We want to sell a bare frame for an eight-rotor crop-spraying drone with a 10 L (10 kg) tank. The buyers are spraying contractors who run their own fleets and pay for every repair. A broken arm has to be changeable without a soldering iron, and the tank must come off for cleaning without stripping the frame. One person folds it by hand, without tools, to go in a pickup: under 900 mm square, bare. Plan on 300 a year for at least five years.

They fit their own gear. Motor mounts clamp on 30 mm round tube, need 250 mm of it clear, and put the rotor axis 50 mm past its end. Propellers are up to 21 inches and must clear each other by 40 mm. Each rotor peaks at 55 N and 23 A. The battery is a 12-cell, 44.4 V pack of 4.5 kg, 170 x 130 x 100 mm, with 7 mm anti-spark bullet plugs. The pump takes 5 A and a 12 mm suction hose; the flight controller takes 1 A and has screws on a 45 mm square. Ready to fly it can reach 27 kg, of which the frame gets 9 kg at most. It works in rain and chemical mist and gets hosed down, so the electronics must stay dry. Assume hard landings at 3 g with one side down first.

Build cost should be around $900, so don't spend money on the last few grams. We have an ordinary small machine and assembly shop, with local firms for castings, sheet metal, plastics and rubber moulding, composites, 3D printing, welding, circuit boards, coating and machining.

**Design reasoning**

**Keeping eight propellers apart**

Eight rotors at 55 N give 440 N, against 27 x 9.81 = 265 N of weight. The arms must therefore carry peak thrust, not hover. The other load is the landing: 27 x 9.81 x 3 = 795 N on one side, or 397 N on each of two legs.

The obvious layout is eight straight arms. With 40 mm between 533 mm propellers, the rotors stand on a circle of 573 / (2 sin 22.5°) = 749 mm radius. That takes about 5.0 m of tube, eight pairs of root clamps and eight holes to seal in the hub's cover. Four main arms that each fork into two take 4 x 300 + 8 x 350 mm = 4.0 m, with half the clamps and half the holes. Cost and dry electronics both favour the fork.

The fork's angle has little freedom. Its centre is 380 mm from the hub's, and each rotor axis is 456 mm from there. At 35° to the main arm, the two rotors of a fork stand 523 mm apart and the propellers collide. At 45°, rotors of neighbouring forks stand 537 mm apart, with 4 mm to spare. At 40° the distances are 586 and 617 mm, so the smallest gap is 53 mm.

The outer tubes are 30 x 27 mm carbon, as the mounts need. At the socket's mouth they carry 55 N x 0.352 m = 19 N·m, or 21 MPa. At the retaining screws' holes, inside the bond, it is 26 MPa if the tube carries everything. The main tube carries 110 N x 0.579 m = 64 N·m at its root. A second 30 mm tube would see 70 MPa and bend 2.5 times as far, so I use 40 x 37 mm, at 38 MPa. All tubes are bought cut and drilled.

**A joint that folds but flies stiff**

A horizontal hinge would let the arm drop: lift would press it against its stop, but with the rotors still, the lock alone would hold it up. I stand the hinge pin upright, so lift acts along the pin and can't turn the arm on it. A 30 mm high tongue swings between the fork's two cheeks on a 5 mm shoulder screw in plain bushes.

For the lock, a spring plunger is quick, but 0.1 mm of play 20 mm from the pin becomes 2 mm at the rotor. I use a screwed collar that passes over the split and seats on the fork. Its coned mouth draws in an arm that isn't quite straight. Four turns of M40 x 2 pull it back 8 mm, clear of the fork's 6 mm noses. A circlip keeps it on, and an O-ring drags on it against vibration.

At the seat the arm brings 55 x 0.410 = 22.6 N·m, which is 0.94 kN between the seat's rim, 24 mm out, and the pin. The pin has two shear faces, so it sees 24 MPa if they share evenly. A hand torque of 4 N·m gives only about 4 / (0.2 x 0.040) = 500 N of preload. At peak thrust the seat can ease open on one side, and the coned mouth shares the load. This isn't settled yet: either the lock needs more preload, as from a lever on the collar, or the cone's pressure has to be worked out and its wear tested. Hover at 27 kg already brings 33 x 0.410 / 0.024 = 564 N, so the seat can work all through a flight, with only the O-ring to stop the collar unscrewing and the arm folding. Before any frame is sold, each collar needs a catch that a hand must release to turn it back, which adds parts to all eight arms. A sprung latch on the fork could drop into the collar's 24 flutes, which lie 15° apart, or 0.08 mm of travel. But they are only 0.6 mm deep, so their depth, the spring and the latch's room beside a folding arm have to be worked out and tried. The model doesn't have this catch yet.

Two polyurethane pads per tongue should hold a folded arm with about 1.5 N·m, or 4 N at the tip, which a hand overcomes easily. A 0.4 kg motor thrown sideways at 1 g brings 1.7 N·m, so four hook-and-loop straps, 20 mm wide and 800 mm long, come in the box. On the road, one goes round both folded arms of each fork, against the ends of their collars. It crosses the arms at a slant, so its line passes only about 55 mm from the pins, and each arm pulls on it with 1.7 / 0.055 = 31 N. The straps keep the arms from swinging out. Inward, the arms at 100° have their stops, but those at 85° have only their pads, which 1.7 N·m overcomes. Each of these still needs a foam block between it and the neighbouring arm.

Forks, hinge sockets and collars are 6061. The fork is milled from a block: a casting would still need its bore, slots and noses machined. The sockets and collars are turned.

**A hub that stays dry**

Two 2 mm plates, 50 mm apart, hold each main tube in two slit clamps 65 mm apart. These see 1.0 and 1.1 kN. If one rotor of a pair stops, the other twists the tube with 55 x 0.293 = 16 N·m; two M4 screws back up the clamps' grip. Carbon plates would save about a quarter of a kilo, but the cost aim decides for laser-cut 7075. The deck and the battery plate are routed phenolic laminate.

Peak current is 8 x 23 + 5 + 1 = 190 A. It comes in through 8 AWG leads and 7 mm plugs rated at 200 A for some seconds, to a board that needs heavy copper planes. Their thickness, and the board's heat at 86 A in hover, are still to be worked out. Each motor has an XT60 connection at the board and another in the outer tube's mouth. The outer one and its signal plug lie beyond the housing's seals. A moulded boot would have to fit leads that each buyer chooses, so self-fusing silicone tape comes in the box instead. Once a motor is plugged in, the tape is wound over both connections and 20 mm of the wires on each side, with a strip pressed between the wires. At 1.5 mm thick it makes them 18.5 x 11 and 13.5 x 7 mm, which is 26 mm across the corners when stacked, in a 27 mm bore. For an arm change it is slit off and wound anew. The pump and the flight controller have a fuse each. The motor wires run inside the tubes, gripped by a rubber disc at the fork. They cross the hinge in braided sleeves, and their spare length lies coiled in the outer tube.

The two shells are injection-moulded ASA. Thermoforming has the cheaper tool, but it can't form the narrow groove in the rim that holds the foam seal, and five years' volume spreads the cost of the moulds. The lower shell's lip squeezes the cord from 4 to 2.6 mm. Rubber rings seal the four arms, a gland the battery leads, and a membrane lets the housing breathe.

**Tank, pack and legs**

The tank hangs between the legs, with the battery on top, so the load stays near the middle. Blow moulding needs a dearer tool, so the tank is rotationally moulded HDPE, sloping to an outlet at its lowest point. The threads are on rings welded round the necks, outside the wet wall, so the welds don't have to hold liquid. Cap and outlet cover are moulded PP with turned threads. With about 1.3 kg for the tank itself, the two lugs on the side that lands first can each carry 15.8 x 9.81 x 3 / 2 = 232 N at 3 g.

The legs are 25 x 22 mm carbon, leaning out 17° to a 512 mm track. In the bad landing they see 53 N·m sideways at their upper bolt holes, or 105 MPa. Each leg socket has three M3 screws that run into posts between both plates, so the lower plate doesn't take the bending alone. The inboard screw pulls 1.85 kN, about 370 MPa, so these screws are class 70 stainless, which yields at 450.

Foam sleeves at the skids' ends touch the ground first. They load the 16 x 13 mm skid with 397 N x 0.117 m = 46 N·m beside the tee, or 205 MPa. The tees hang 6 mm above the floor and the foam is 8 mm thick, so the tee lands before the foam is flat.

**Building it and mending it**

Board and clamps go on the lower plate, then the finished arms, upper plate, deck, lower shell, leg sockets, canopy, legs and skids. The tank slides in from the front.

An outer arm comes off by its collar and hinge screw, and slides over its own plugs. A main tube is bonded to its fork and is replaced with it. That is a workshop job: one of its screws lies behind the lower shell, which the leg sockets hold up. The landing gear has to come off first.

**Against the brief**

- Tank, 10 L: estimated at 12 L to the neck; to be tested by filling.
- Propeller gap, 40 mm: met, 53 mm at the closest pair.
- Clear tube, 250 mm: met, 294 mm with the collar drawn back.
- Folded, 900 mm square: met, about 775 mm bare, with each second arm at 85° and the others at 100°.
- Folding by hand without tools: met; with motors fitted the pads alone don't hold at 1 g, and the strapped arms, with their foam blocks, are to be tested on the road.
- Peak thrust, 55 N: missed. Stresses are low, but the collar isn't safe against unscrewing until it has its catch, and its preload doesn't keep the seat shut.
- Frame, 9 kg: I budgeted 7 kg, but the parts add up to 8.0 kg, the wires to about 0.5 kg and the plugs' tape to 0.05 kg. That leaves 0.45 kg for the collars' catches, any levers on them and the battery plugs' boots. To be weighed with them.
- 3 g on one side: to be drop-tested, with the inboard socket screws and the skids as the points to watch.
- Battery: met, with 123 mm between its plate and the shell, and plugs good for 190 A for some seconds only.
- Controller and hose: met, with a 45 mm hole square and a barbed 12 mm spigot.
- Arm change without soldering: met, though the main tube is slow.
- Tank off for cleaning: met, with the hose and battery leads off and four screws out.
- Dry electronics: not yet met at the motor plugs, until their tape has held under the hose; the hub is to be tested there too. The battery plugs also hang outside the seals, in plain sleeves, and need a waterproof boot each, which the model lacks.
- Chemical mist: not shown; samples of the shells, seals and foam have to be soaked in the buyers' sprays, and any material that cracks or swells replaced.
- $900: not costed; before release, prices for parts and assembly have to be added up, with the moulds spread over 1500 frames. Bought tubes, aluminium plates, four arm roots and turned threads serve it.

design.py (build123d, millimetres) builds the pieces and their assembly, and ends with product, the parts list, where each made piece names the folder of its shop programs. Its other words: bodies: what moves as one, the first standing still; joins: how the copies of a body hold; joints: a tree, each at 0 in the pose drawn; after: joints that move first; holds_by: the pair that keeps a setting, or hand, or load; stops: copies that meet at the end of a range; cables: drawn only; order: each copy with the way it comes from, and how far; show: about six seconds of the product at work; comes_out: pulls right out; carries: the load of its use; yearly: how many are made in a year; spec: the ratings, loads, sizes and flows of such a product; drives: what moves each axis; tools: tool points with their payload. Part 1 of 3:

FILE: design.py
"""Folding Y-arm octocopter frame for a 10 L crop sprayer, as sold: without motors, pump and battery."""
from functools import cache
from math import cos, hypot, pi, radians, sin, sqrt, tan

from build123d import *


# ---------------------------------------------------------------- layout
ARM_Z = 510                     # plane of the arms above the floor
ARM_ANGLES = (45, 135, 225, 315)
FORK_R = 380                    # hub centre to fork centre
SPREAD = 40                     # each outer tube leaves the main arm's line by this angle
# The buyer's motor mounts put each rotor's axis 50 mm beyond its tube: axes stand 586 mm apart at least, for propellers of up to 21 inches
FOLD = 100                      # fold range
GLUE_PLAY = 0.1                 # bond line of a tube in its socket, on the diameter
LEAD_IN = 0.5
M3_CLEAR, M4_CLEAR = 3.4, 4.5
PITCH = {3: 0.5, 4: 0.7}
THREAD_DEPTH, PILOT_DEPTH = 7, 9    # blind M3 holes
THREAD_ALLOWANCE = 0.1          # threads of the locks and the tank's necks are so much under size outside and over size inside: 6g in 6H as finished

# Roll-wrapped carbon tubes, bought cut and drilled: outside diameter and length
TUBE_WALL = 1.5
MAIN_D, MAIN_L = 40, 300
OUTER_D, OUTER_L = 30, 350
LEG_D, LEG_L = 25, 463
SKID_D, SKID_L = 16, 480

# ---------------------------------------------------------------- fork (origin at the fork centre, x outward)
FORK_H = 50
FORK_ROOT, FORK_ROOT_W, FORK_FRONT = -55, 22, 49
FORK_BARREL_D, FORK_BORE_L = 48, 48
FORK_CORNER, FORK_SHOULDER = 14, 20     # outer corner of a cheek: radius, and distance from the tube's axis
FORK_SCREW_X = -44
SEAT = 46                       # fork centre to the face that the collar seats on
NOSE_D, NOSE_L, NOSE_TAPER = 46.2, 6, 15    # coned noses on the cheeks: the collar's mouth draws an arm straight on them
NOSE_TIP_D = NOSE_D - 2 * NOSE_L * tan(radians(NOSE_TAPER))
PIN_U, PIN_V, PIN_D = 26, 11, 5  # hinge pin: along and beside the outer tube's axis
PIN_GRIP, PIN_HEAD, PIN_THREAD_L, PIN_WELL_D = 40, (9, 4), 6, 13
PIN_TOP = FORK_H / 2 - PIN_HEAD[1]      # head and tip lie flush with the cheeks
SLOT_H, SLOT_CORNER, SLOT_LEAD_IN = 32.3, 5.5, 1        # slot between the cheeks
CABLE_BORE, CABLE_BORE_END = 32, 18
WIRE_D, SIGNAL_D, WIRE_GRIP = 3.5, 2.6, 0.85        # 14 AWG silicone wire, signal lead, and the share of their size that the clamp's holes have
WIRE_CLAMP_D, WIRE_CLAMP_T = MAIN_D - 2 * TUBE_WALL + 1, 3          # rubber disc in the main tube's end
WIRE_CLAMP_X, WIRE_HOLE, SIGNAL_HOLE = FORK_ROOT + FORK_BORE_L - WIRE_CLAMP_T, (4, 3.5), (4, 9.5)
RECESS = [(-36, 13), (-1, 29)]  # half outline of the shallow panel between the ribs
RECESS_DEPTH = 2.5
POCKET = [(4, 2), (44, 2), (44, 13), (22, 38), (22, 16), (4, 16)]
POCKET_DEPTH, POCKET_CORNER = 6, 3.2

# ---------------------------------------------------------------- hinge socket and lock collar (x from the seat), inside
HEAD_D, HEAD_END, TONGUE_H = 43.8, 8, 30
PIN_X, KNUCKLE_R = PIN_U - SEAT, 9              # the wires of a folded arm lie round the knuckle
TONGUE_END = PIN_X - KNUCKLE_R
NOTCH_X, NOTCH_R, STOP_X = -13, 6.5, -8         # beside the knuckle the tongue is cut back, as far as its open stop
WIRE_WAY, WIRE_WAY_R = (14, 17), 4.5            # runs on from the knuckle's flank without an edge
WIRE_WAY_Y = PIN_V - KNUCKLE_R - WIRE_WAY[0] / 2
TONGUE_BORE, TONGUE_BORE_END = 27, -4
BUSH_D, BUSH_L, BUSH_FLANGE, BUSH_GRIP, BUSH_PLAY = 7, 11, (11, 1), 0.05, 0.04       # flanged plain bearings, pressed into the tongue
PAD_AT, PAD_D, PAD_T, PAD_SEAT = (-10, 6.5), 9.5, 3.2, (10, 1.5)    # friction pads: the cheeks squeeze them by a sixth, and they hold about 1.5 N m
LOCK_D, LOCK_PITCH, LOCK_TURNS = 40, 2, 4       # M40 x 2
LOCK_TRAVEL = LOCK_PITCH * LOCK_TURNS
RELIEF_D, RELIEF_END, THREAD_END = 37, 12, 25
TAIL_D, TAIL_TIP, SOCKET_END, TUBE_START = 36, (2, 33.5), 58, 10
ORING_X, ORING_BORE, ORING_CORD = 43.2, 32.5, 2
ORING_GROOVE_D, ORING_GROOVE_W = 32.7, 2.65     # the ring is squeezed by an eighth, and fitted with silicone grease
CLIP_T, CLIP_W, CLIP_LUG, CLIP_EYE, CLIP_GROOVE_D, CLIP_GROOVE_W = 1.75, 4, 5.6, 2.5, 34, 1.85      # DIN 471 for a 36 mm shaft
SET_SCREW_X, SET_SCREW_L, DOG, DOG_HOLE = 33, 4, (2, 1), 2.5        # the dog pins the tube, and its cone seats on the hole's edge
SET_SCREW_RISE = SET_SCREW_L - DOG[1] - (DOG_HOLE - DOG[0]) / 2
COLLAR_D, COLLAR_L, RIM_D, RIM_X = 50, 58, 53, 42
MOUTH_D, MOUTH_L, MOUTH_PLAY, NUT_END = 44.25, 10, 0.25, 21
UNDERCUT_D, LAND_START, LAND_END, LAND_D = 45.5, 33.5, 45, 36.2
SKIRT_D = 49                    # room for the circlip's lugs and pliers
CLIP_X = LAND_END + LOCK_TRAVEL
FLUTES, FLUTE_R, FLUTE_DEPTH, FLUTE_L = 24, 6, 0.6, 41

# ---------------------------------------------------------------- hub (origin in the plane of the arms)
PLATE_T, PLATE_GAP = 2, 50
PLATE_FACE = PLATE_GAP / 2 + PLATE_T
UPPER_PLATE, LOWER_PLATE = [(123, 92), (90, 125)], [(126.5, 88.5), (90, 125)]
PLATE_CORNER, UPPER_OPENING, LOWER_OPENING = 6, (93, 80), (62, 52)      # plugs and fuses are reached through the upper one
PLATE_WINDOW, PLATE_WINDOW_Y, KEY_HOLE = (46, 50), 77, 5
CLAMP_T, CLAMP_BORE, CLAMP_SLIT, CLAMP_LIP = 12, 40.05, 1.5, 2
MAIN_START = FORK_R + FORK_ROOT + FORK_BORE_L - MAIN_L
CLAMP_RADII = (MAIN_START + CLAMP_T / 2, 144)       # the tube ends on the inner clamp's lip
CLAMP_BACK, CLAMP_EAR, CLAMP_STEP = -24, 31, 22     # across the tube
CLAMP_EAR_Z, CLAMP_CORNER = 9, 3
CLAMP_SCREW, CLAMP_PINCH = 17, 26.5
STANDOFF_D, STANDOFF_CHAMFER, STANDOFF_THREAD = 6, 0.3, 8
SIDE_POST, END_POST = (112, 22), (32, 110)
SPACER_L = 10
DECK, DECK_T, DECK_POST = (116, 120), 2, (52, 22)
DECK_HOLES, DECK_SLOT, DECK_SLOT_Y = 45, (60, 8), 33    # 45 mm square of a flight controller; slots for its strap
BOARD, BOARD_T, BOARD_CORNER, BOARD_POST = (90, 76), 2, 3, (40, 33)
BOARD_Z = -PLATE_GAP / 2 + SPACER_L
FULL_VOLTS, MOTOR_AMPS, PUMP_AMPS, CONTROLLER_AMPS = 50.4, 23, 5, 1     # a full 12-cell pack; each motor at its peak
BATTERY_PAD, BATTERY_PAD_D, BATTERY_PAD_HOLE = (-35, 10), 15, 5
XT60, XT60_PINS, XT60_HOLE = (16, 15.5, 8), 7.2, 4.5        # AMASS XT60: body, pitch of the contacts, holes in the board
XT60_BASE, XT60_NOSE, XT60_WALL, XT60_KEY = 8, 7, 1, 2.5
XT30, XT30_PINS = (12.4, 10.2, 5.2), 5
MOTOR_SOCKET_X, MOTOR_SOCKET_Y = (9, 26), 26
OUTLET_PAD, OUTLET_LEAD_D, SUPPLY_PLUG_X = (39, 10), 2.3, 61        # 18 AWG leads for the pump and for the flight controller
OUTLET_PAD_HOLE, FUSE_X, FUSE_PITCH, FUSE_PEG = 1.45, 10, 22.5, 2.7     # holders for 5 x 20 fuses
GLAND_AT, GLAND_D, GROMMET_AT, GROMMET_D, LEAD_HOLE_D = (-92, -10), 20, (92, 10), 12, 30
BATTERY_LEAD_D, BATTERY_LEAD_Y = 6, 3.3     # 8 AWG, side by side in the gland
BRACKET_T, BRACKET_R, BRACKET_L, BRACKET_FOOT, BRACKET_DROP = 1.5, 1.5, 60, 21, 22
CANOPY_SCREW_Y, CANOPY_SCREW_DROP, CLINCH_HOLE = 20, 14, 4.2

# ---------------------------------------------------------------- shells
WALL, DRAFT = 2.4, 3
POD = [(47, 126), (66, 142), (90, 142), (131, 101)]     # half outline of a side pod at the seam
POD_CORNER, SHOULDER = 12, 6
DOME_R, DOME_Z = 330, 75
BAND = [(56, 145), (56, 128), (68, 105)]                # quarter outline of the middle band; the wide part lies in the pods
BAND_CORNER, BAND_EDGE, BAND_R, BAND_Z = 7, 4, 320, 66
POD_DEPTH, BELLY_DEPTH, CHINE = 40, 55, 10
PORT_R, PORT_D = sum(POD[-1]) / sqrt(2), 45
LIP_H, LIP_INSET = 3, 1.25      # the lower shell's lip stands in a groove of the canopy's rim
GROOVE_H, GROOVE_INSET, GROOVE_W = 5.6, 1.1, 1.65
CORD_W, CORD_H = 1.5, 4         # a flat foam cord stands in the groove; squeezed by a third, it follows the canopy's ends, which the arm seals lift
CORD_Z = (LIP_H + GROOVE_H) / 2
RIM_T, RIM_DRAFT = 3.8, 0.6     # the canopy's wall thickens inward toward its rim
WELL_D = 11                     # screw wells in the belly
SEAL_D, SEAL_INNER_D, SEAL_GROOVE, SEAL_LIP, SEAL_SQUEEZE = 50, 48, 7, 2.5, 0.25      # soft rubber, squeezed so far by the tube and again by the port
WASHER_SEAT = 8                 # a wedge under each canopy screw's washer, square to the screw
GATE_W, GATE_RELIEF = 12, 0.6   # the shell's rim is relieved under the canopy's gate
BREATHER_AT, BREATHER_HOLE = (0, 60), 4

# ---------------------------------------------------------------- landing gear
TRACK, LEG_Y, LEAN = 512, 58, 17
SLEEVE_D, SLEEVE_L = 32, 100
SKID_Z = SLEEVE_D / 2
FITTING_D = 30                  # outside of leg sockets, tees and tank collars
TEE_L, TEE_FLOOR, TEE_BOLT_Z = 72, 13, 50
TEE_HEEL, TEE_HEEL_SLOPE = 10, 25       # the heel is rounded about the skid, and hangs 6 mm above the floor
SPOT_D, SPOT_SPAN = 8, 28       # spot faces of the cross bolts
LEG_SOCKET_L, LEG_SOCKET_BOLT, LEG_SOCKET_FLANGE = 48, 34, 9
LEG_SCREWS, LEG_EAR = [(4, 19), (-21, 0), (4, -19)], 4      # from below into standoffs, which tie each socket to both plates
LEG_SCREW_SEAT, LEG_SCREW_WELL, LEG_EAR_ROOT, LEG_EAR_STEP = 4, 6, 6.5, -17
LEG_PORT, LEG_PORT_X, LEG_PORT_CORNER = (35, 47), -8.5, 2       # opening in the shell round a socket's seat
LEG_SEAL_W, LEG_SEAL_T, LEG_SEAL_GAP = 4.3, 3, 2                # foam, squeezed by a third
LEG_SOCKET_STEP = (8, LEG_SEAL_GAP + WALL)      # each socket holds the lower shell's side up against the seals
LEG_SPAN = (ARM_Z - PLATE_FACE - SKID_Z) / cos(radians(LEAN))       # skid axis to lower plate, along the leg
LEG_TOP_X = TRACK / 2 - LEG_SPAN * sin(radians(LEAN))
LEG_SOCKET_FLOOR = LEG_SPAN - TEE_FLOOR - LEG_L
RING_H, RING_EAR, RING_EAR_W, RING_PINCH, RING_CORNER, RING_SPOT_D = 22, 23, 12, 19, 4.5, 6
RING_BORE = LEG_D + 0.05
LUG_W, LUG_T, LUG_PAST, LUG_RISE = 14, 6, 7, 3     # lug under the tank

# ---------------------------------------------------------------- tank (origin on the floor)
TANK_WALL, TANK_CORNER, TANK_EDGE = 2.6, 24, 8
TANK = [(52, -270), (80, -238), (135, -232), (160, -200), (160, -25), (150, 0), (160, 25), (160, 205), (130, 240)]
TANK_PARTING, TANK_SHELF, TANK_TOP, TANK_CHINE, TANK_FLOOR = 256, 303, 330, 238, 184
TANK_LEAN, SUMP_SCALE = 8, 0.25
HUMP = (272, 272)
CHANNEL_X, CHANNEL_W, CHANNEL_DEPTH = 50, 44, 6
TANK_SEAT_Z, TANK_SEAT_X = 243, 139
LEDGE_X, LEDGE_CORNER = 127, 2  # a ledge along each side: with its four screws out, the tank slides forward off the lugs
TANK_TOP_INSERT = (116, 21)
INSERT_D, INSERT_L = 5, 8
NECK_Y, NECK_D, NECK_H, NECK_OPENING, NECK_PITCH = -200, 100, 26, 80, 3        # M100 x 3
OUTLET_D, OUTLET_H, OUTLET_OPENING, OUTLET_PITCH = 60, 21, 36, 2                # M60 x 2
NECK_TOP, OUTLET_END = TANK_SHELF + NECK_H, TANK_FLOOR - OUTLET_H
NECK_EDGE, NECK_ROOT, HUMP_ROOT = 4, 2, 3       # the round edge leaves a narrow land, so that a hand can squeeze the seal
NECK_RING_WALL, NECK_RING_PLAY, NECK_RING_DROP = 5, 0.6, 3
NECK_FLANGE, NECK_BRIM, NECK_BEVEL, THREAD_RELIEF, THREAD_RELIEF_DEPTH = 3, 3, 1.5, 4.5, 2
CAP_UNDERCUT, UNDERCUT_LEDGE, SEAL_SEAT, SEAL_GRIP, CAP_SEAL_BORE = 7, 0.3, 0.3, 0.3, 79
GASKET_T, GASKET_SQUEEZE, FIT_DRAFT = 2, 0.4, 0.55
CAP_WALL, CAP_H, CAP_EDGE, CAP_RIBS, CAP_RIB, CAP_RECESS = 2.6, 26, 4, 24, (3, 3), 0.6
VENT, VENT_D, VENT_BORE, VENT_H = (22, -6), 17, 13, 6
TETHER, TETHER_STUD_D, TETHER_RING_D, TETHER_W, TETHER_T = (-4, 34), 4, 16, 5, 1.5
STOPPER_WALL, STOPPER_GRIP, STOPPER_BEAD, STOPPER_HOLE = 2, 0.5, 0.15, 3
VALVE_D, VALVE_FLANGE, VALVE_BORE, VALVE_L, VALVE_LIPS = 13.5, (16, 1), 10, 16, 1.4     # duckbill valve under the stopper: air comes in, spray stays in
COVER_H, COVER_RIBS, SPIGOT_D, SPIGOT_BORE, SPIGOT_L = 21, 12, 12, 8, 26     # spigot for a 12 mm suction hose and its clip; open until the buyer's pump is on it
BARB_D, BARB_TIP_D, BARB_L, BARB_LAND = 13.5, 11.5, 5, 1        # the hose's clip sits behind it
GUSSET = (20, 7, 2)             # four round the spigot: reach, height, thickness
STRAINER_D, STRAINER_BORE, STRAINER_L, STRAINER_SEAT, STRAINER_FLANGE = 26, 22, 34, 5, (39, 1.5)
TRAY, TRAY_T, TRAY_SLOT, TRAY_VENT, TRAY_VENT_PITCH = (252, 190), 2, (30, 5), (8, 90), 25
TRAY_STRAP_EDGE = 20
TRAY_SCREW_SLOT = (11, 5)       # takes up the scatter of the moulded tank


def mirrored(half):
    """A closed outline from its half on the +y side."""
    return [*half, *[(x, -y) for x, y in reversed(half)]]


def quartered(quarter):
    """A closed outline from its first quadrant."""
    return mirrored([*quarter, *[(-x, y) for x, y in reversed(quarter)]])


def corners(x, y):
    return [(x, y), (-x, y), (-x, -y), (x, -y)]


def turned(u, v, angle):
    """The point u along and v beside a line that leaves the origin at this angle."""
    a = radians(angle)
    return u * cos(a) - v * sin(a), u * sin(a) + v * cos(a)


def rounded_outline(points, radius, inset=0):
    clockwise = sum((b[0] - a[0]) * (b[1] + a[1]) for a, b in zip(points, points[1:] + points[:1])) > 0
    with BuildSketch() as outline:
        Polygon(*(points[::-1] if clockwise else points), align=None)
        fillet(outline.vertices(), radius)
        if inset:
            offset(amount=-inset)
    return outline.face()


def half_section(points, plane=Plane.XY):
    with BuildSketch(plane) as section:
        Polygon(*points, align=None)
    return section.sketch


UP = (Align.CENTER, Align.CENTER, Align.MIN)
DOWN = (Align.CENTER, Align.CENTER, Align.MAX)


# ================================================================ fork, hinge and lock
FORK_PLAN = [(FORK_ROOT, FORK_ROOT_W / 2), turned(SEAT + NOSE_L, FORK_SHOULDER, SPREAD),
             (FORK_FRONT, (SEAT + NOSE_L - FORK_FRONT * cos(radians(SPREAD))) / sin(radians(SPREAD)))]
PIN_AT = turned(PIN_U, PIN_V, SPREAD)


def slot_floor():
    """The slot is so deep that the folded tongue meets its outer edge."""
    (u0, v0), (u1, v1) = (turned(*point, -SPREAD) for point in FORK_PLAN[:2])
    du, dv = turned(0, HEAD_D / 2 - PIN_V, FOLD)
    eu, ev = turned(1, 0, FOLD)
    slope = (v1 - v0) / (u1 - u0)
    run = (v0 + slope * (PIN_U + du - u0) - PIN_V - dv) / (ev - slope * eu)
    return PIN_U + du + run * eu


def fork_outline():
    with BuildSketch() as outline:
        Polygon(*mirrored(FORK_PLAN), align=None)
        fillet(outline.vertices().group_by(Axis.X)[1], FORK_CORNER)
    return outline.sketch


def fork_pockets():
    return [rounded_outline([(x, side * y) for x, y in POCKET], POCKET_CORNER) for side in (1, -1)]


def make_fork():
    with BuildPart() as fork:
        extrude(fork_outline(), amount=FORK_H / 2, both=True)
        with BuildSketch(Plane.YZ.offset(FORK_ROOT)):
            Circle(FORK_BARREL_D / 2)
        extrude(amount=FORK_BORE_L)
        for side in (1, -1):
            branch = Plane.YZ.rotated((0, 0, side * SPREAD))
            tip, cheek = SEAT + NOSE_L, SLOT_H / 2
            around_noses = [(SEAT, NOSE_D / 2), (tip + NOSE_L, NOSE_TIP_D - NOSE_D / 2), (tip + NOSE_L, NOSE_D), (SEAT, NOSE_D)]
            revolve(half_section(around_noses, Plane.XY.rotated((0, 0, side * SPREAD))), Axis((0, 0, 0), branch.z_dir), mode=Mode.SUBTRACT)
            between_noses = mirrored([(SEAT, cheek), (tip - SLOT_LEAD_IN, cheek), (tip + SLOT_LEAD_IN, cheek + 2 * SLOT_LEAD_IN)])
            extrude(half_section(between_noses[::-1], Plane.XZ.rotated((0, 0, side * SPREAD))), amount=FORK_H / 2, both=True, mode=Mode.SUBTRACT)
            with BuildSketch(branch.offset(slot_floor())):
                with Locations((side * (FORK_H - HEAD_D / 2), 0)):      # its inner end is the open stop
                    RectangleRounded(2 * FORK_H, SLOT_H, SLOT_CORNER)
            extrude(amount=FORK_H, mode=Mode.SUBTRACT)
        with Locations(Plane.ZY.offset(-FORK_ROOT)):
            CounterSinkHole((MAIN_D + GLUE_PLAY) / 2, (MAIN_D + GLUE_PLAY) / 2 + LEAD_IN, FORK_BORE_L, 90)
            Hole(CABLE_BORE / 2, CABLE_BORE_END - FORK_ROOT)
        for side in (1, -1):
            face = Pos(0, 0, side * FORK_H / 2)
            extrude(face * rounded_outline(mirrored(RECESS), POCKET_CORNER), RECESS_DEPTH, dir=(0, 0, -side), mode=Mode.SUBTRACT)
            extrude([face * pocket for pocket in fork_pockets()], POCKET_DEPTH, dir=(0, 0, -side), mode=Mode.SUBTRACT)
            with Locations(*[(PIN_AT[0], y, PIN_TOP if side > 0 else PIN_TOP - PIN_GRIP) for y in (PIN_AT[1], -PIN_AT[1])]):
                Cylinder(PIN_WELL_D / 2, FORK_H, align=UP if side > 0 else DOWN, mode=Mode.SUBTRACT)
        with Locations(*[(x, y, PIN_TOP) for x, y in mirrored([PIN_AT])]):
            CounterSinkHole(PIN_D / 2, PIN_D / 2 + LEAD_IN, FORK_H, 90)
        with Locations((FORK_SCREW_X, 0)):       # M4, for the screws that pin the main tube
            Hole(4 / 2)
    return fork.part


WIRE_CLAMP_HOLES = [(*at, WIRE_GRIP * WIRE_D) for at in corners(*WIRE_HOLE)] + [(side * SIGNAL_HOLE[0], SIGNAL_HOLE[1], WIRE_GRIP * SIGNAL_D) for side in (1, -1)]


def make_wire_clamp():
    """Seals the main tube and grips the wires; their pull goes into the floor of the fork's bore."""
    with BuildPart() as clamp:
        Cylinder(WIRE_CLAMP_D / 2, WIRE_CLAMP_T, align=UP)
        for x, y, d in WIRE_CLAMP_HOLES:
            with Locations((x, y)):
                Hole(d / 2)
    return clamp.part


SOCKET_OUTSIDE = [(TONGUE_END, HEAD_D), (HEAD_END, HEAD_D), (HEAD_END, RELIEF_D), (RELIEF_END, RELIEF_D), (RELIEF_END, LOCK_D),
                  (THREAD_END - LOCK_PITCH, LOCK_D), (THREAD_END, TAIL_D), (SOCKET_END - TAIL_TIP[0], TAIL_D), (SOCKET_END, TAIL_TIP[1])]
SOCKET_INSIDE = [(SOCKET_END, OUTER_D + GLUE_PLAY + 2 * LEAD_IN), (SOCKET_END - LEAD_IN, OUTER_D + GLUE_PLAY),
                 (TUBE_START, OUTER_D + GLUE_PLAY), (TUBE_START, TONGUE_BORE), (TONGUE_BORE_END, TONGUE_BORE), (TONGUE_BORE_END, 0), (TONGUE_END, 0)]
SOCKET_GROOVES = [(ORING_X - ORING_GROOVE_W / 2, ORING_GROOVE_W, ORING_GROOVE_D), (CLIP_X, CLIP_GROOVE_W, CLIP_GROOVE_D)]


def tongue_outline():
    """The hinge socket seen along its pin."""
    side, flank = HEAD_D / 2 + 0.1, PIN_V - KNUCKLE_R
    with BuildSketch() as outline:
        Polygon((TONGUE_END, side), (TONGUE_END, flank), (NOTCH_X, flank), (STOP_X, -side), (SOCKET_END, -side), (SOCKET_END, side), align=None)
        fillet(outline.vertices().group_by(Axis.X)[0], KNUCKLE_R)
        fillet(outline.vertices().sort_by_distance((NOTCH_X, flank, 0))[0], NOTCH_R)
    return outline.sketch


def wire_way():
    with BuildSketch(Plane.YZ.offset(TONGUE_END)) as way_in:
        with Locations((WIRE_WAY_Y, 0)):
            RectangleRounded(*WIRE_WAY, WIRE_WAY_R)
    return way_in.sketch


def make_hinge_socket():
    with BuildPart() as socket:
        revolve(half_section([(x, d / 2) for x, d in SOCKET_OUTSIDE + SOCKET_INSIDE]), Axis.X)
        for x, width, bottom in SOCKET_GROOVES:
            with BuildSketch(Plane.YZ.offset(x)):
                Circle(LOCK_D / 2)
                Circle(bottom / 2, mode=Mode.SUBTRACT)
            extrude(amount=width, mode=Mode.SUBTRACT)
        extrude(tongue_outline(), amount=HEAD_D, both=True, mode=Mode.INTERSECT)
        with Locations((HEAD_END, 0, TONGUE_H), (HEAD_END, 0, -TONGUE_H)):
            Box(HEAD_D, 2 * HEAD_D, TONGUE_H, align=(Align.MAX, Align.CENTER, Align.CENTER), mode=Mode.SUBTRACT)
        extrude(wire_way(), amount=TONGUE_BORE_END - TONGUE_END, mode=Mode.SUBTRACT)
        for side in (1, -1):
            with Locations(Plane((PIN_X, PIN_V, side * TONGUE_H / 2), z_dir=(0, 0, side))):
                CounterSinkHole(BUSH_D / 2, BUSH_D / 2 + LEAD_IN, TONGUE_H, 90)
            with Locations(Plane((*PAD_AT, side * TONGUE_H / 2), z_dir=(0, 0, side))):
                Cylinder(PAD_SEAT[0] / 2, PAD_SEAT[1], align=DOWN, mode=Mode.SUBTRACT)
        with Locations((SET_SCREW_X, 0)):
            Hole(3 / 2)
    return socket.part


COLLAR_OUTSIDE = [(0, COLLAR_D - 0.6), (0.3, COLLAR_D), (RIM_X, COLLAR_D), (RIM_X + (RIM_D - COLLAR_D) / 2, RIM_D), (COLLAR_L - 1, RIM_D), (COLLAR_L, RIM_D - 2)]
COLLAR_MOUTH = [(0, NOSE_D + MOUTH_PLAY), ((NOSE_D + MOUTH_PLAY - MOUTH_D) / 2 / tan(radians(NOSE_TAPER)), MOUTH_D), (MOUTH_L, MOUTH_D), (MOUTH_L, LOCK_D),
                (NUT_END, LOCK_D), (NUT_END, UNDERCUT_D), (LAND_START, UNDERCUT_D), (LAND_START, LAND_D + 1), (LAND_START + 1, LAND_D)]
COLLAR_SKIRT = [(LAND_END, LAND_D), (LAND_END, SKIRT_D), (COLLAR_L, SKIRT_D)]


def make_lock_collar():
    with BuildPart() as collar:
        revolve(half_section([(x, d / 2) for x, d in COLLAR_OUTSIDE + (COLLAR_MOUTH + COLLAR_SKIRT)[::-1]]), Axis.X)
        with BuildSketch(Plane.YZ):
            with PolarLocations(COLLAR_D / 2 - FLUTE_DEPTH + FLUTE_R, FLUTES):
                Circle(FLUTE_R)
        extrude(amount=FLUTE_L, mode=Mode.SUBTRACT)
    return collar.part


def carbon_tube(d, length, holes=()):
    """Along x from 0; cross holes are (x, diameter, axis)."""
    with BuildPart() as tube:
        with BuildSketch(Plane.YZ):
            Circle(d / 2)
            Circle(d / 2 - TUBE_WALL, mode=Mode.SUBTRACT)
        extrude(amount=length)
        for x, size, axis in holes:
            with Locations(Plane((x, 0, 0), z_dir=axis)):
                Hole(size / 2)
    return tube.part


def make_main_tube():
    return carbon_tube(MAIN_D, MAIN_L, [(r - MAIN_START, M4_CLEAR, (0, 0, 1)) for r in (CLAMP_RADII[0], FORK_R + FORK_SCREW_X)])


def make_outer_tube():
    return carbon_tube(OUTER_D, OUTER_L, [(SET_SCREW_X - TUBE_START, DOG_HOLE, (0, 0, 1))])


def make_leg():
    bolts = [(z - TEE_FLOOR, M3_CLEAR, (0, 0, 1)) for z in (TEE_BOLT_Z, LEG_SPAN - LEG_SOCKET_BOLT)]
    return carbon_tube(LEG_D, LEG_L, [*bolts, (RING_ALONG - TEE_FLOOR, DOG_HOLE, (0, 1, 0))])


def make_skid():
    return carbon_tube(SKID_D, SKID_L, [(SKID_L / 2 + y, M3_CLEAR, (0, 0, 1)) for y in (LEG_Y, -LEG_Y)])


# ================================================================ hub
CLAMP_SCREWS = [turned(r, v, a) for a in ARM_ANGLES for r in CLAMP_RADII for v in (CLAMP_SCREW, -CLAMP_SCREW)]
ROOT_SCREWS = [turned(CLAMP_RADII[0], 0, a) for a in ARM_ANGLES]
LEG_POSTS = [p for dx, dy in LEG_SCREWS for p in corners(LEG_TOP_X + dx, LEG_Y + dy)]
POSTS = corners(*SIDE_POST) + corners(*END_POST) + LEG_POSTS
# The board's sockets, in the order of the outer arms; x of each points out to its minus contact
MOTOR_SOCKETS = [Pos(sx * x, sy * MOTOR_SOCKET_Y) * Rot(0, 0, sy * 90) for sx, sy in corners(1, 1) for x in MOTOR_SOCKET_X[::sx * sy]]


def hub_plate(quarter, opening, corner, screws):
    with BuildPart() as plate:
        with BuildSketch():
            add(rounded_outline(quartered(quarter), PLATE_CORNER))
            RectangleRounded(*opening, corner, mode=Mode.SUBTRACT)
            with Locations(GLAND_AT, GROMMET_AT):
                Circle(LEAD_HOLE_D / 2, mode=Mode.SUBTRACT)
            with Locations((0, PLATE_WINDOW_Y), (0, -PLATE_WINDOW_Y)):
                RectangleRounded(*PLATE_WINDOW, 2 * PLATE_CORNER, mode=Mode.SUBTRACT)
        extrude(amount=PLATE_T)
        with Locations(*CLAMP_SCREWS, *POSTS, *screws):
            Hole(M3_CLEAR / 2)
        with Locations(*ROOT_SCREWS):
            Hole(M4_CLEAR / 2)
    return plate.part


def make_lower_plate():
    return hub_plate(LOWER_PLATE, LOWER_OPENING, 2 * PLATE_CORNER, corners(*BOARD_POST))


def make_upper_plate():
    with BuildPart() as plate:
        add(hub_plate(UPPER_PLATE, UPPER_OPENING, PLATE_CORNER, corners(*DECK_POST)))
        inner, outer = [turned(CLAMP_RADII[0], CLAMP_PINCH, a) for a in ARM_ANGLES], corners(*turned(CLAMP_RADII[1], CLAMP_PINCH, ARM_ANGLES[0]))
        with Locations(*inner, *outer):     # for the pinch screws' key
            Hole(KEY_HOLE / 2)
    return plate.part


def make_deck():
    with BuildPart() as deck:
        with BuildSketch():
            add(rounded_outline(quartered([(DECK[0] / 2, DECK[1] / 4), (DECK[0] / 3, DECK[1] / 2)]), PLATE_CORNER))
            with Locations((0, DECK_SLOT_Y), (0, -DECK_SLOT_Y)):
                SlotOverall(*DECK_SLOT, mode=Mode.SUBTRACT)
        extrude(amount=DECK_T)
        with Locations(*corners(*DECK_POST), *corners(DECK_HOLES / 2, DECK_HOLES / 2)):
            Hole(M3_CLEAR / 2)
    return deck.part


def clamp_outline():
    with BuildSketch() as outline:
        Polygon(*mirrored([(CLAMP_BACK, PLATE_GAP / 2), (CLAMP_EAR, PLATE_GAP / 2)]), align=None)
        fillet(outline.vertices().group_by(Axis.X)[0], CLAMP_CORNER)
    return outline.sketch


def slit_clamp(lip):
    """A slit ring: z outward along the tube, y up. With a lip, it stops the tube's end and takes the two screws that pin it."""
    top = PLATE_GAP / 2
    with BuildPart() as clamp:
        extrude(Pos(0, 0, -CLAMP_T / 2 - lip) * clamp_outline(), amount=CLAMP_T + lip)
        with Locations(*[(CLAMP_STEP, side * (CLAMP_EAR_Z + top / 2)) for side in (1, -1)]):
            Box(CLAMP_EAR, top, 2 * CLAMP_T, align=(Align.MIN, Align.CENTER, Align.CENTER), mode=Mode.SUBTRACT)
        for z, side, bore in ((CLAMP_T / 2, 1, CLAMP_BORE), (-CLAMP_T / 2 - lip, -1, MAIN_D - 2 * TUBE_WALL if lip else CLAMP_BORE)):
            with Locations(Plane((0, 0, z), z_dir=(0, 0, side))):
                CounterSinkHole(bore / 2, bore / 2 + LEAD_IN, CLAMP_T, 90)
        Box(2 * CLAMP_EAR, CLAMP_SLIT, 2 * CLAMP_T, align=(Align.MIN, Align.CENTER, Align.CENTER), mode=Mode.SUBTRACT)
        for side in (1, -1):
            with Locations(*[Plane((x, side * top, 0), z_dir=(0, side, 0)) for x in (CLAMP_SCREW, -CLAMP_SCREW)]):
                Cylinder(3 / 2, THREAD_DEPTH, align=DOWN, mode=Mode.SUBTRACT)
                Cylinder((3 - PITCH[3]) / 2, PILOT_DEPTH, align=DOWN, mode=Mode.SUBTRACT)
        with Locations(Plane((CLAMP_PINCH, 0, 0), z_dir=(0, 1, 0))):
            Cylinder(M4_CLEAR / 2, top, align=UP, mode=Mode.SUBTRACT)
            Cylinder(4 / 2, top, align=DOWN, mode=Mode.SUBTRACT)
        if lip:
            with Locations(Plane.XZ):
                Hole(4 / 2)
    return clamp.part


def make_root_clamp():
    return slit_clamp(0)


def make_inner_clamp():
    return slit_clamp(CLAMP_LIP)


def make_distribution_board():
    with BuildPart() as board:
        with BuildSketch():
            RectangleRounded(*BOARD, BOARD_CORNER)
        extrude(amount=BOARD_T)
        with Locations(*corners(*BOARD_POST)):
            Hole(3.2 / 2)
        with Locations(*mirrored([BATTERY_PAD])):
            Hole(BATTERY_PAD_HOLE / 2)
        with Locations(*MOTOR_SOCKETS):
            with GridLocations(XT60_PINS, 0, 2, 1):
                Hole(XT60_HOLE / 2)
        with Locations(*mirrored([OUTLET_PAD])):
            with GridLocations(0, XT30_PINS, 1, 2):
                Hole(OUTLET_PAD_HOLE / 2)
        with Locations(*mirrored([(FUSE_X + FUSE_PITCH / 2, OUTLET_PAD[1] - XT30_PINS / 2)])):
            Hole(FUSE_PEG / 2)
    return board.part


# The canopy's inner side wall, at the height of the bracket's top face
BRACKET_X = POD[-1][0] - RIM_T - (PLATE_FACE + BRACKET_T) * tan(radians(RIM_DRAFT))
BRACKET_FACE = Plane((BRACKET_X, 0, BRACKET_T), x_dir=(0, 1, 0), z_dir=(cos(radians(RIM_DRAFT)), 0, sin(radians(RIM_DRAFT))))
CANOPY_SCREWS = [BRACKET_FACE * Pos(y, -CANOPY_SCREW_DROP) for y in (CANOPY_SCREW_Y, -CANOPY_SCREW_Y)]


def make_canopy_bracket():
    """Lies on the upper plate, z = 0, and hangs down along the canopy's wall."""
    tip = BRACKET_FACE.from_local_coords((0, -BRACKET_DROP, 0))
    heel = BRACKET_FACE.from_local_coords((0, -BRACKET_DROP, -BRACKET_T))
    inner_x = heel.X + heel.Z * tan(radians(RIM_DRAFT))
    with BuildPart() as bracket:
        with BuildSketch(Plane.XZ) as side:
            Polygon((BRACKET_X - BRACKET_FOOT, 0), (inner_x, 0), (heel.X, heel.Z), (tip.X, tip.Z),
                    (BRACKET_X, BRACKET_T), (BRACKET_X - BRACKET_FOOT, BRACKET_T), align=None)
            fillet(side.vertices().sort_by_distance((inner_x, 0, 0))[0], BRACKET_R)
            fillet(side.vertices().sort_by_distance((BRACKET_X, BRACKET_T, 0))[0], BRACKET_R + BRACKET_T)
        extrude(amount=BRACKET_L / 2, both=True)
        with Locations(*mirrored([SIDE_POST])):
            Hole(M3_CLEAR / 2)
        with Locations(*CANOPY_SCREWS):
            Hole(CLINCH_HOLE / 2, 2 * BRACKET_T)
    return bracket.part


# ================================================================ shells
def band_outline(inset):
    return rounded_outline(quartered(BAND[::-1]), BAND_CORNER, inset)


def pod_outline(inset):
    return rounded_outline(mirrored(POD), POD_CORNER, inset)


def hull_outline(inset):
    return rounded_outline(quartered(POD[::-1]), POD_CORNER, inset)


def belly_outline(inset):
    return rounded_outline(corners(*BAND[0]), BAND_CORNER, inset)


def seam_outline(inset):
    with BuildSketch() as seam:
        add(hull_outline(inset))
        add(belly_outline(inset))
    return seam.sketch


@cache
def canopy_body(inset):
    """Two domed side pods and the lower band between them; with inset, the room inside."""
    with BuildPart() as pod:
        extrude(pod_outline(inset), amount=DOME_Z, taper=DRAFT)
        with Locations((0, 0, DOME_Z - DOME_R)):
            Sphere(DOME_R - inset, rotation=(90, -90, 0), mode=Mode.INTERSECT)
        fillet(pod.faces().filter_by(GeomType.SPHERE).edges(), SHOULDER - inset)
    with BuildPart() as body:
        extrude(band_outline(inset), amount=DOME_Z, taper=DRAFT)
        with Locations((0, 0, BAND_Z - BAND_R)):
            Cylinder(BAND_R - inset, BAND_R, rotation=(0, 90, 0), mode=Mode.INTERSECT)
        fillet(body.faces().sort_by(Axis.Z)[-1].edges(), BAND_EDGE - inset)
        add([pod.part, pod.part.mirror(Plane.YZ)])
    return body.part


@cache
def hull_body(inset):
    """The lower shell's pan and its deeper belly; with inset, the room inside."""
    with BuildPart() as belly:
        extrude(-belly_outline(inset), amount=BELLY_DEPTH - inset, taper=DRAFT)
        fillet(belly.faces().sort_by(Axis.Z)[0].edges(), BAND_EDGE - inset)
    with BuildPart() as body:
        extrude(-hull_outline(inset), amount=POD_DEPTH - inset, taper=DRAFT)
        fillet(body.faces().sort_by(Axis.Z)[0].edges(), CHINE - inset)
        add(belly.part)
    return body.part


def arm_ports():
    with BuildPart() as ports:
        with Locations(*[Plane.YZ.rotated((0, 0, a)).offset(PORT_R) for a in ARM_ANGLES]):
            Cylinder(PORT_D / 2, 6 * WALL)
    return ports.part


def seam_prism(inset, height, draft):
    with BuildPart() as prism:
        extrude(hull_outline(inset), amount=height, taper=draft)
        extrude(belly_outline(inset), amount=height, taper=draft)
    return prism.part


CANOPY_SCREW_Z = PLATE_FACE + BRACKET_T - CANOPY_SCREW_DROP
CANOPY_SCREW_X = POD[-1][0] - (CANOPY_SCREW_Z - WASHER_SEAT / 2) * tan(radians(DRAFT)) - WASHER_SEAT / 2 * tan(radians(RIM_DRAFT))
CANOPY_HOLES = [Rot(0, 0, a) * Plane((CANOPY_SCREW_X, y, CANOPY_SCREW_Z), x_dir=(0, 1, 0), z_dir=BRACKET_FACE.z_dir).location
                for a in (0, 180) for y in (CANOPY_SCREW_Y, -CANOPY_SCREW_Y)]


def canopy_moulding():
    with BuildPart() as room:
        add(canopy_body(WALL))
        add(seam_prism(RIM_T, DOME_Z, RIM_DRAFT), mode=Mode.INTERSECT)
    with BuildPart() as groove:
        add(seam_prism(GROOVE_INSET, GROOVE_H, DRAFT))
        add(seam_prism(GROOVE_INSET + GROOVE_W, GROOVE_H, -RIM_DRAFT), mode=Mode.SUBTRACT)
    with BuildPart() as moulding:
        add(canopy_body(0))
        with Locations(*CANOPY_HOLES):
            Box(WASHER_SEAT, WASHER_SEAT, WALL / 2, align=DOWN)
        for hollow in (room.part, groove.part, arm_ports()):
            add(hollow, mode=Mode.SUBTRACT)
    return moulding.part


def make_canopy():
    with BuildPart() as canopy:
        add(canopy_moulding())
        with Locations(*CANOPY_HOLES):
            Hole(M3_CLEAR / 2, 2 * WALL)
    return canopy.part


def hull_lip():
    with BuildPart() as lip:
        add(seam_prism(LIP_INSET, LIP_H, DRAFT))
        extrude(seam_outline(WALL), amount=LIP_H, mode=Mode.SUBTRACT)
    return lip.part


def hull_wells(wall):
    """Cones from the belly up to the lower plate; without wall, their hollows."""
    depth = BELLY_DEPTH - PLATE_FACE - WALL + wall
    with BuildPart() as wells:
        with Locations(*[(x, y, -BELLY_DEPTH) for x, y in corners(*END_POST)]):
            Cone(WELL_D / 2 + wall + depth * tan(radians(DRAFT)), WELL_D / 2 + wall, depth, align=UP)
    return wells.part


LEG_PORTS = corners(LEG_TOP_X + LEG_PORT_X, LEG_Y)


def hull_niches(wall):
    """Recesses for the leg sockets, open below and outward; without wall, their hollows"""
    length, width = (size + 2 * (LEG_SEAL_W - WALL + wall) for size in LEG_PORT)
    with BuildPart() as niches:
        with BuildSketch(Plane.XY.offset(wall - WALL - LEG_SEAL_GAP - PLATE_FACE)):
            with Locations(*corners(LEG_PORTS[0][0] + LEG_PORT[0] / 2, LEG_Y)):
                RectangleRounded(length + LEG_PORT[0], width, LEG_PORT_CORNER + LEG_SEAL_W - WALL + wall)
        extrude(amount=-POD_DEPTH / 2, taper=-DRAFT)
        add(hull_body(0), mode=Mode.INTERSECT)
    return niches.part


def hull_openings():
    """For the leg sockets, the leads, the breather and the screws"""
    with BuildPart() as openings:
        with BuildSketch(Plane.XY.offset(-PLATE_FACE - LEG_SEAL_GAP - WALL / 2)):
            with Locations(*LEG_PORTS):
                RectangleRounded(*LEG_PORT, LEG_PORT_CORNER)
        extrude(amount=(WALL + 1) / 2, both=True)
        holes = [(GLAND_AT, POD_DEPTH, GLAND_D + 0.4), (GROMMET_AT, POD_DEPTH, GROMMET_D), (BREATHER_AT, BELLY_DEPTH, BREATHER_HOLE)]
        for at, depth, d in holes + [(at, PLATE_FACE + WALL, M3_CLEAR) for at in corners(*END_POST)]:
            with Locations((*at, WALL / 2 - depth)):
                Cylinder(d / 2, WALL + 1)
    return openings.part


def gate_reliefs():
    with BuildPart() as reliefs:
        with Locations((POD[-1][0], 0), (-POD[-1][0], 0)):
            Box(2 * GROOVE_INSET, GATE_W + 4, GATE_RELIEF, align=DOWN)
    return reliefs.part


def make_lower_shell():
    with BuildPart() as shell:
        add(hull_body(0))
        add(hull_body(WALL), mode=Mode.SUBTRACT)
        add([hull_lip(), hull_wells(WALL), hull_niches(WALL)])
        for room in (hull_wells(0), hull_niches(0), arm_ports(), hull_openings(), gate_reliefs()):
            add(room, mode=Mode.SUBTRACT)
    return shell.part


def make_leg_seal():
    """Lies between a niche's roof and the lower plate. Like every seal, it is drawn unsqueezed"""
    with BuildPart() as seal:
        with BuildSketch():
            RectangleRounded(*[size + 2 * LEG_SEAL_W for size in LEG_PORT], LEG_PORT_CORNER + LEG_SEAL_W)
            RectangleRounded(*LEG_PORT, LEG_PORT_CORNER, mode=Mode.SUBTRACT)
        extrude(amount=LEG_SEAL_T)
    return seal.part


def rim_cord(angle):
    """The length of sealing cord from one arm seal to the next, on the side that faces this way; its ends press against the seals."""
    gap = PORT_D - CORD_H
    with BuildSketch() as seam:
        add(seam_outline(GROOVE_INSET + GROOVE_W / 2))
        fillet([v for v in seam.vertices() if abs(v.X) < POD[1][0] - 2 * WALL - 4 and abs(v.Y) < BAND[0][1] - BAND_CORNER - 1], GROOVE_W / 2)
        with Locations(*[Rot(0, 0, a) * Pos(PORT_R, 0) for a in ARM_ANGLES]):
            Rectangle(PORT_D, gap, mode=Mode.SUBTRACT)
    facing = lambda e: turned(*tuple(e.center())[:2], -angle)
    path = Wire([e for e in seam.edges() if facing(e)[0] > abs(facing(e)[1]) + gap / sqrt(2) + 0.1])
    with BuildPart() as cord:
        with BuildSketch(Plane(path @ 0, x_dir=(0, 0, 1), z_dir=path % 0)):
            Rectangle(CORD_H, CORD_W)
        sweep(path=path)
        with Locations((0, 0, -CORD_Z)):
            add(arm_ports(), mode=Mode.SUBTRACT)
    return cord.part


def make_side_cord():
    return rim_cord(0)


def make_end_cord():
    return rim_cord(90)


def make_arm_seal():
    """z = 0 is the outside of the shell."""
    bore, waist = MAIN_D / 2 - SEAL_SQUEEZE, PORT_D / 2 + SEAL_SQUEEZE
    with BuildPart() as seal:
        with BuildSketch(Plane.XZ) as section:
            Polygon((bore, -SEAL_GROOVE - SEAL_LIP), (SEAL_INNER_D / 2, -SEAL_GROOVE - SEAL_LIP), (SEAL_INNER_D / 2, -SEAL_GROOVE), (waist, -SEAL_GROOVE),
                    (waist, 0), (SEAL_D / 2, 0), (SEAL_D / 2, SEAL_LIP), (bore, SEAL_LIP), align=None)
            fillet([v for v in section.vertices() if v.X > waist + 0.1], 0.8)
        revolve(axis=Axis.Z)
    return seal.part


# ================================================================ landing gear (z along the leg, x outward)
def cross_bolt_hole(z):
    """A clear hole along x with a spot face on each side."""
    with BuildPart() as hole:
        with Locations(Plane.YZ.offset(SPOT_SPAN / 2), Plane.ZY.offset(SPOT_SPAN / 2)):
            Cylinder(SPOT_D / 2, FITTING_D - SPOT_SPAN, align=UP)
        Cylinder(M3_CLEAR / 2, FITTING_D, rotation=(0, 90, 0))
    return hole.part.moved(Pos(0, 0, z))


def leg_flange_outline():
    """Seen along the leg."""
    lean = radians(LEAN)
    with BuildSketch() as outline:
        Circle(FITTING_D / 2)
        (x0, y0), (x1, _) = LEG_SCREWS[:2]
        x0, x1, y0 = x0 * cos(lean) + LEG_EAR, x1 * cos(lean) - LEG_EAR, y0 + LEG_EAR
        add(rounded_outline(mirrored([(x0, y0), (x0 - 2 * LEG_EAR - 1, y0), (x1, LEG_EAR)]), LEG_EAR))
        fillet([v for v in outline.vertices() if abs(hypot(v.X, v.Y) - FITTING_D / 2) < 0.01 and abs(v.Y) > 1], LEG_EAR_ROOT)
    return outline.sketch


LEG_SOCKET_FACE = Plane.XY.rotated((0, LEAN, 0))        # bears on the lower plate


def make_leg_socket():
    with BuildPart() as socket:
        Cylinder(FITTING_D / 2, LEG_SOCKET_L, align=DOWN)
        extrude(leg_flange_outline(), amount=LEG_SOCKET_FLANGE, both=True)
        split(bisect_by=LEG_SOCKET_FACE, keep=Keep.BOTTOM)
        with Locations(Plane.YX.offset(LEG_SOCKET_L)):
            CounterSinkHole((LEG_D + GLUE_PLAY) / 2, (LEG_D + GLUE_PLAY) / 2 + LEAD_IN, LEG_SOCKET_L - LEG_SOCKET_FLOOR, 90)
        with Locations(LEG_SOCKET_FACE):
            with Locations((LEG_SOCKET_STEP[0], 0)):        # the niche's roof lies on this step
                Box(FITTING_D, 2 * FITTING_D, LEG_SOCKET_STEP[1], align=(Align.MIN, Align.CENTER, Align.MAX), mode=Mode.SUBTRACT)
            with Locations((LEG_EAR_STEP, 0, -LEG_SCREW_SEAT)):     # the inboard screw's seat
                Box(FITTING_D, 2 * FITTING_D, 2 * LEG_SOCKET_FLANGE, align=(Align.MAX, Align.CENTER, Align.MAX), mode=Mode.SUBTRACT)
            with Locations(*[(x, y, -LEG_SCREW_SEAT) for x, y in LEG_SCREWS]):
                Cylinder(M3_CLEAR / 2, 2 * LEG_SCREW_SEAT, align=UP, mode=Mode.SUBTRACT)
                Cylinder(LEG_SCREW_WELL / 2, 2 * LEG_SOCKET_FLANGE, align=DOWN, mode=Mode.SUBTRACT)
        add(cross_bolt_hole(-LEG_SOCKET_BOLT), mode=Mode.SUBTRACT)
    return socket.part


def tee_outline():
    """The skid tee seen along the skid."""
    slope, reach = radians(TEE_HEEL_SLOPE), FITTING_D / 2 + 1
    point = -TEE_HEEL / cos(slope)
    with BuildSketch(Plane.XZ) as outline:
        Polygon((0, point), (reach, point + reach * tan(slope)), (reach, TEE_L), (-reach, TEE_L), (-reach, point + reach * tan(slope)), align=None)
        fillet(outline.vertices().sort_by_distance((0, point, 0))[0], TEE_HEEL)
    return outline.sketch


def make_skid_tee():
    """Origin on the skid's axis."""
    with BuildPart() as tee:
        with Locations((0, 0, -TEE_HEEL - 1)):
            Cylinder(FITTING_D / 2, TEE_HEEL + 1 + TEE_L, align=UP)
        chamfer(tee.edges().filter_by(GeomType.CIRCLE).sort_by(Axis.Z)[-1], 1)
        extrude(tee_outline(), amount=FITTING_D, both=True, mode=Mode.INTERSECT)
        with Locations((0, 0, TEE_L)):
            CounterSinkHole((LEG_D + GLUE_PLAY) / 2, (LEG_D + GLUE_PLAY) / 2 + LEAD_IN, TEE_L - TEE_FLOOR, 90)
        Cylinder((SKID_D + GLUE_PLAY) / 2, FITTING_D + 1, rotation=(90, 0, 0), mode=Mode.SUBTRACT)
        add([cross_bolt_hole(0), cross_bolt_hole(TEE_BOLT_Z)], mode=Mode.SUBTRACT)
    return tee.part


# The collar's centre on the leg, and the tank's screw seen from there, level
RING_Z = TANK_SEAT_Z - LUG_RISE
RING_ALONG = (RING_Z - SKID_Z) / cos(radians(LEAN))
LUG_REACH = TRACK / 2 - RING_ALONG * sin(radians(LEAN)) - TANK_SEAT_X
LUG_SEAT = Plane.XY.rotated((0, LEAN, 0)).offset(LUG_RISE)


def ring_outline():
    """The tank collar seen along the leg."""
    with BuildSketch() as outline:
        Circle(FITTING_D / 2)
        Rectangle(RING_EAR, RING_EAR_W, align=(Align.MIN, Align.CENTER))
        Rectangle(LUG_REACH + 2 * LUG_PAST, LUG_W, align=(Align.MAX, Align.CENTER))
        fillet([v for v in outline.vertices() if abs(hypot(v.X, v.Y) - FITTING_D / 2) < 0.01], RING_CORNER)
    return outline.sketch


def ring_side():
    """The tank collar seen from the front: a square ring, and a lug that lies level."""
    heel = -FITTING_D / 2 - 2
    root = (LUG_RISE / cos(radians(LEAN)) - RING_H / 2) / tan(radians(LEAN))
    lug = [turned(x, z, -LEAN) for x, z in ((-LUG_REACH - LUG_PAST, LUG_RISE), (-LUG_REACH - LUG_PAST, LUG_RISE - LUG_T), (-LUG_REACH + 2 * LUG_PAST, LUG_RISE - LUG_T))]
    with BuildSketch(Plane.XZ) as side:
        Polygon((RING_EAR + 1, -RING_H / 2), (RING_EAR + 1, RING_H / 2), (root, RING_H / 2), *lug, (heel, -RING_H / 2), align=None)
        fillet([side.vertices().sort_by_distance((*corner, 0))[0] for corner in ((root, RING_H / 2), lug[2])], RING_CORNER)
    return side.sketch

def make_tank_collar():
    with BuildPart() as collar:
        extrude(ring_outline(), amount=RING_H, both=True)
        extrude(ring_side(), amount=FITTING_D, both=True, mode=Mode.INTERSECT)
        with Locations((0, 0, RING_H / 2)):
            CounterSinkHole(RING_BORE / 2, RING_BORE / 2 + LEAD_IN, RING_H, 90)
        Box(2 * RING_EAR, CLAMP_SLIT, 2 * RING_H, align=(Align.MIN, Align.CENTER, Align.CENTER), mode=Mode.SUBTRACT)
        with Locations(*[Plane((RING_PINCH, 0, z), z_dir=(0, -1, 0)) for z in (RING_H / 4, -RING_H / 4)]):
            Cylinder(M3_CLEAR / 2, RING_EAR_W, align=UP, mode=Mode.SUBTRACT)
            Cylinder(3 / 2, RING_EAR_W, align=DOWN, mode=Mode.SUBTRACT)
            with Locations((0, 0, RING_EAR_W / 2)):
                Cylinder(RING_SPOT_D / 2, RING_EAR_W, align=UP, mode=Mode.SUBTRACT)
        with Locations(Plane.XZ):       # a dog-point screw finds the leg's hole, which sets the lug's height and direction
            Cylinder(3 / 2, FITTING_D, align=UP, mode=Mode.SUBTRACT)
        with Locations(LUG_SEAT * Pos(-LUG_REACH, 0)):
            Hole(M4_CLEAR / 2, 2 * LUG_T)
    return collar.part


def make_skid_sleeve():
    with BuildPart() as sleeve:
        Cylinder(SLEEVE_D / 2, SLEEVE_L, align=UP)
        Hole(SKID_D / 2)
    return sleeve.part


# ================================================================ tank
TANK_SEATS = corners(TANK_SEAT_X, LEG_Y)
TANK_NECKS = [(Pos(0, NECK_Y, TANK_SHELF), NECK_D, NECK_H, NECK_OPENING), (Pos(0, 0, TANK_FLOOR) * Rot(180, 0, 0), OUTLET_D, OUTLET_H, OUTLET_OPENING)]
TANK_PORTS = [(place * Pos(0, 0, height), opening) for place, _, height, opening in TANK_NECKS]


def tank_outline(inset, z, shrink=1):
    points = [(x * shrink, y * shrink) for x, y in [*TANK, *[(-x, y) for x, y in reversed(TANK)]]]
    return Pos(0, 0, z) * rounded_outline(points, TANK_CORNER * shrink, inset * shrink)


def tank_neck(d, height, inset):
    """A closed neck that stands on z = 0, round at its root and at its edge; with inset, the room inside it."""
    r, foot = d / 2 - NECK_RING_WALL - inset, d / 2
    with BuildPart() as neck:
        with BuildSketch(Plane.XZ) as section:
            Polygon((0, -TANK_EDGE), (foot, -TANK_EDGE), (foot, -inset), (r, -inset), (r, height - inset), (0, height - inset), align=None)
            fillet(section.vertices().sort_by_distance((r, -inset, 0))[0], NECK_ROOT + inset)
            fillet(section.vertices().sort_by_distance((r, height - inset, 0))[0], NECK_EDGE - inset)
        revolve(axis=Axis.Z)
    return neck.part


@cache
def tank_body(inset):
    """The closed moulding; with inset, the room inside it."""
    chine_z = TANK_CHINE + 0.75 * inset
    waist = inset + (TANK_PARTING - chine_z) * tan(radians(DRAFT))
    with BuildPart() as hump:
        with BuildSketch(Plane.XY.offset(TANK_SHELF - 2 * TANK_EDGE)):
            RectangleRounded(HUMP[0] - 2 * inset, HUMP[1] - 2 * inset, TANK_CORNER + TANK_EDGE - inset)
        extrude(amount=TANK_TOP - TANK_SHELF + 2 * TANK_EDGE - inset, taper=TANK_LEAN)
        fillet(hump.faces().sort_by(Axis.Z)[-1].edges(), TANK_EDGE - inset)
        with BuildSketch(Plane.XZ) as channels:     # the battery straps pass under the tray here
            with Locations(*[(x, TANK_TOP - CHANNEL_DEPTH - inset) for x in (CHANNEL_X, -CHANNEL_X)]):
                Trapezoid(CHANNEL_W + 6 * CHANNEL_DEPTH + inset, 2 * CHANNEL_DEPTH, 30, rotation=180, align=(Align.CENTER, Align.MAX))
        extrude(amount=HUMP[1], both=True, mode=Mode.SUBTRACT)
    with BuildPart() as ledge:
        with BuildSketch(Plane.XZ) as section:
            x, z, lean = LEDGE_X - 0.75 * inset, TANK_SEAT_Z + inset, (TANK_SEAT_Z - TANK_FLOOR) * tan(radians(2 * TANK_LEAN))
            Polygon((x, z), (x - lean, TANK_FLOOR), (HUMP[0], TANK_FLOOR), (HUMP[0], z), align=None)
            fillet(section.vertices().sort_by_distance((x, z, 0))[0], LEDGE_CORNER + inset)
        extrude(amount=2 * HUMP[1], both=True)
    with BuildPart() as body:
        extrude(tank_outline(inset, TANK_PARTING), amount=TANK_SHELF - TANK_PARTING - inset, taper=TANK_LEAN)
        fillet(body.faces().sort_by(Axis.Z)[-1].edges(), TANK_EDGE - inset)
        loft([tank_outline(inset, TANK_PARTING), tank_outline(waist, chine_z), tank_outline(waist, TANK_FLOOR + inset, SUMP_SCALE)], ruled=True)
        add(hump.part)
        fillet(max(body.faces().filter_by_position(Axis.Z, TANK_SHELF - inset - 0.01, TANK_SHELF - inset + 0.01), key=lambda f: f.area).inner_wires()[0].edges(), HUMP_ROOT + inset)
        fillet([e for e in body.edges() if abs(e.bounding_box().min.Z - chine_z) + e.bounding_box().size.Z < 0.01], TANK_EDGE - inset)
        add([ledge.part, ledge.part.mirror(Plane.YZ)], mode=Mode.SUBTRACT)
        add([place * tank_neck(d, height, inset) for place, d, height, _ in TANK_NECKS])
        places = [*[Plane((x, y, TANK_SEAT_Z)) for x, y in TANK_SEATS], *[Plane((x, y, TANK_TOP), z_dir=(0, 0, -1)) for x, y in corners(*TANK_TOP_INSERT)]]
        with BuildPart(mode=Mode.PRIVATE) as pin:
            Cylinder(INSERT_D / 2 + inset, INSERT_L + 2 + inset, align=UP)
            if inset:
                fillet(pin.edges().sort_by(Axis.Z)[-1], inset)
        with Locations(*places):
            add(pin.part, mode=Mode.SUBTRACT)
    return body.part


def make_tank():
    with BuildPart() as tank:
        add(tank_body(0))
        add(tank_body(TANK_WALL), mode=Mode.SUBTRACT)
        for place, d in TANK_PORTS:
            with Locations(place):
                Hole(d / 2, 2 * TANK_WALL)
    return tank.part


def neck_ring_outside(d, height):
    """Heights and diameters from the top down: thread, relief, flange."""
    top, relief = height - NECK_RING_DROP, d - 2 * THREAD_RELIEF_DEPTH
    return [(top, d - 2 * NECK_BEVEL), (top - NECK_BEVEL, d), (NECK_FLANGE + THREAD_RELIEF, d), (NECK_FLANGE + THREAD_RELIEF, relief), (NECK_FLANGE, relief),
            (NECK_FLANGE, d + 2 * NECK_BRIM), (0, d + 2 * NECK_BRIM)]


def neck_ring_inside(d, height):
    bore = d - 2 * NECK_RING_WALL + NECK_RING_PLAY
    return [(0, bore + 2 * NECK_ROOT), (NECK_ROOT, bore), (height - NECK_RING_DROP, bore)]


def neck_ring(d, height):
    """Stands round a neck; its flange is welded to the tank with hot air and rod."""
    with BuildPart() as threaded:
        revolve(half_section([(across / 2, z) for z, across in neck_ring_outside(d, height) + neck_ring_inside(d, height)], Plane.XZ), Axis.Z)
    return threaded.part


def make_filler_ring():
    return neck_ring(NECK_D, NECK_H)


def make_outlet_ring():
    return neck_ring(OUTLET_D, OUTLET_H)
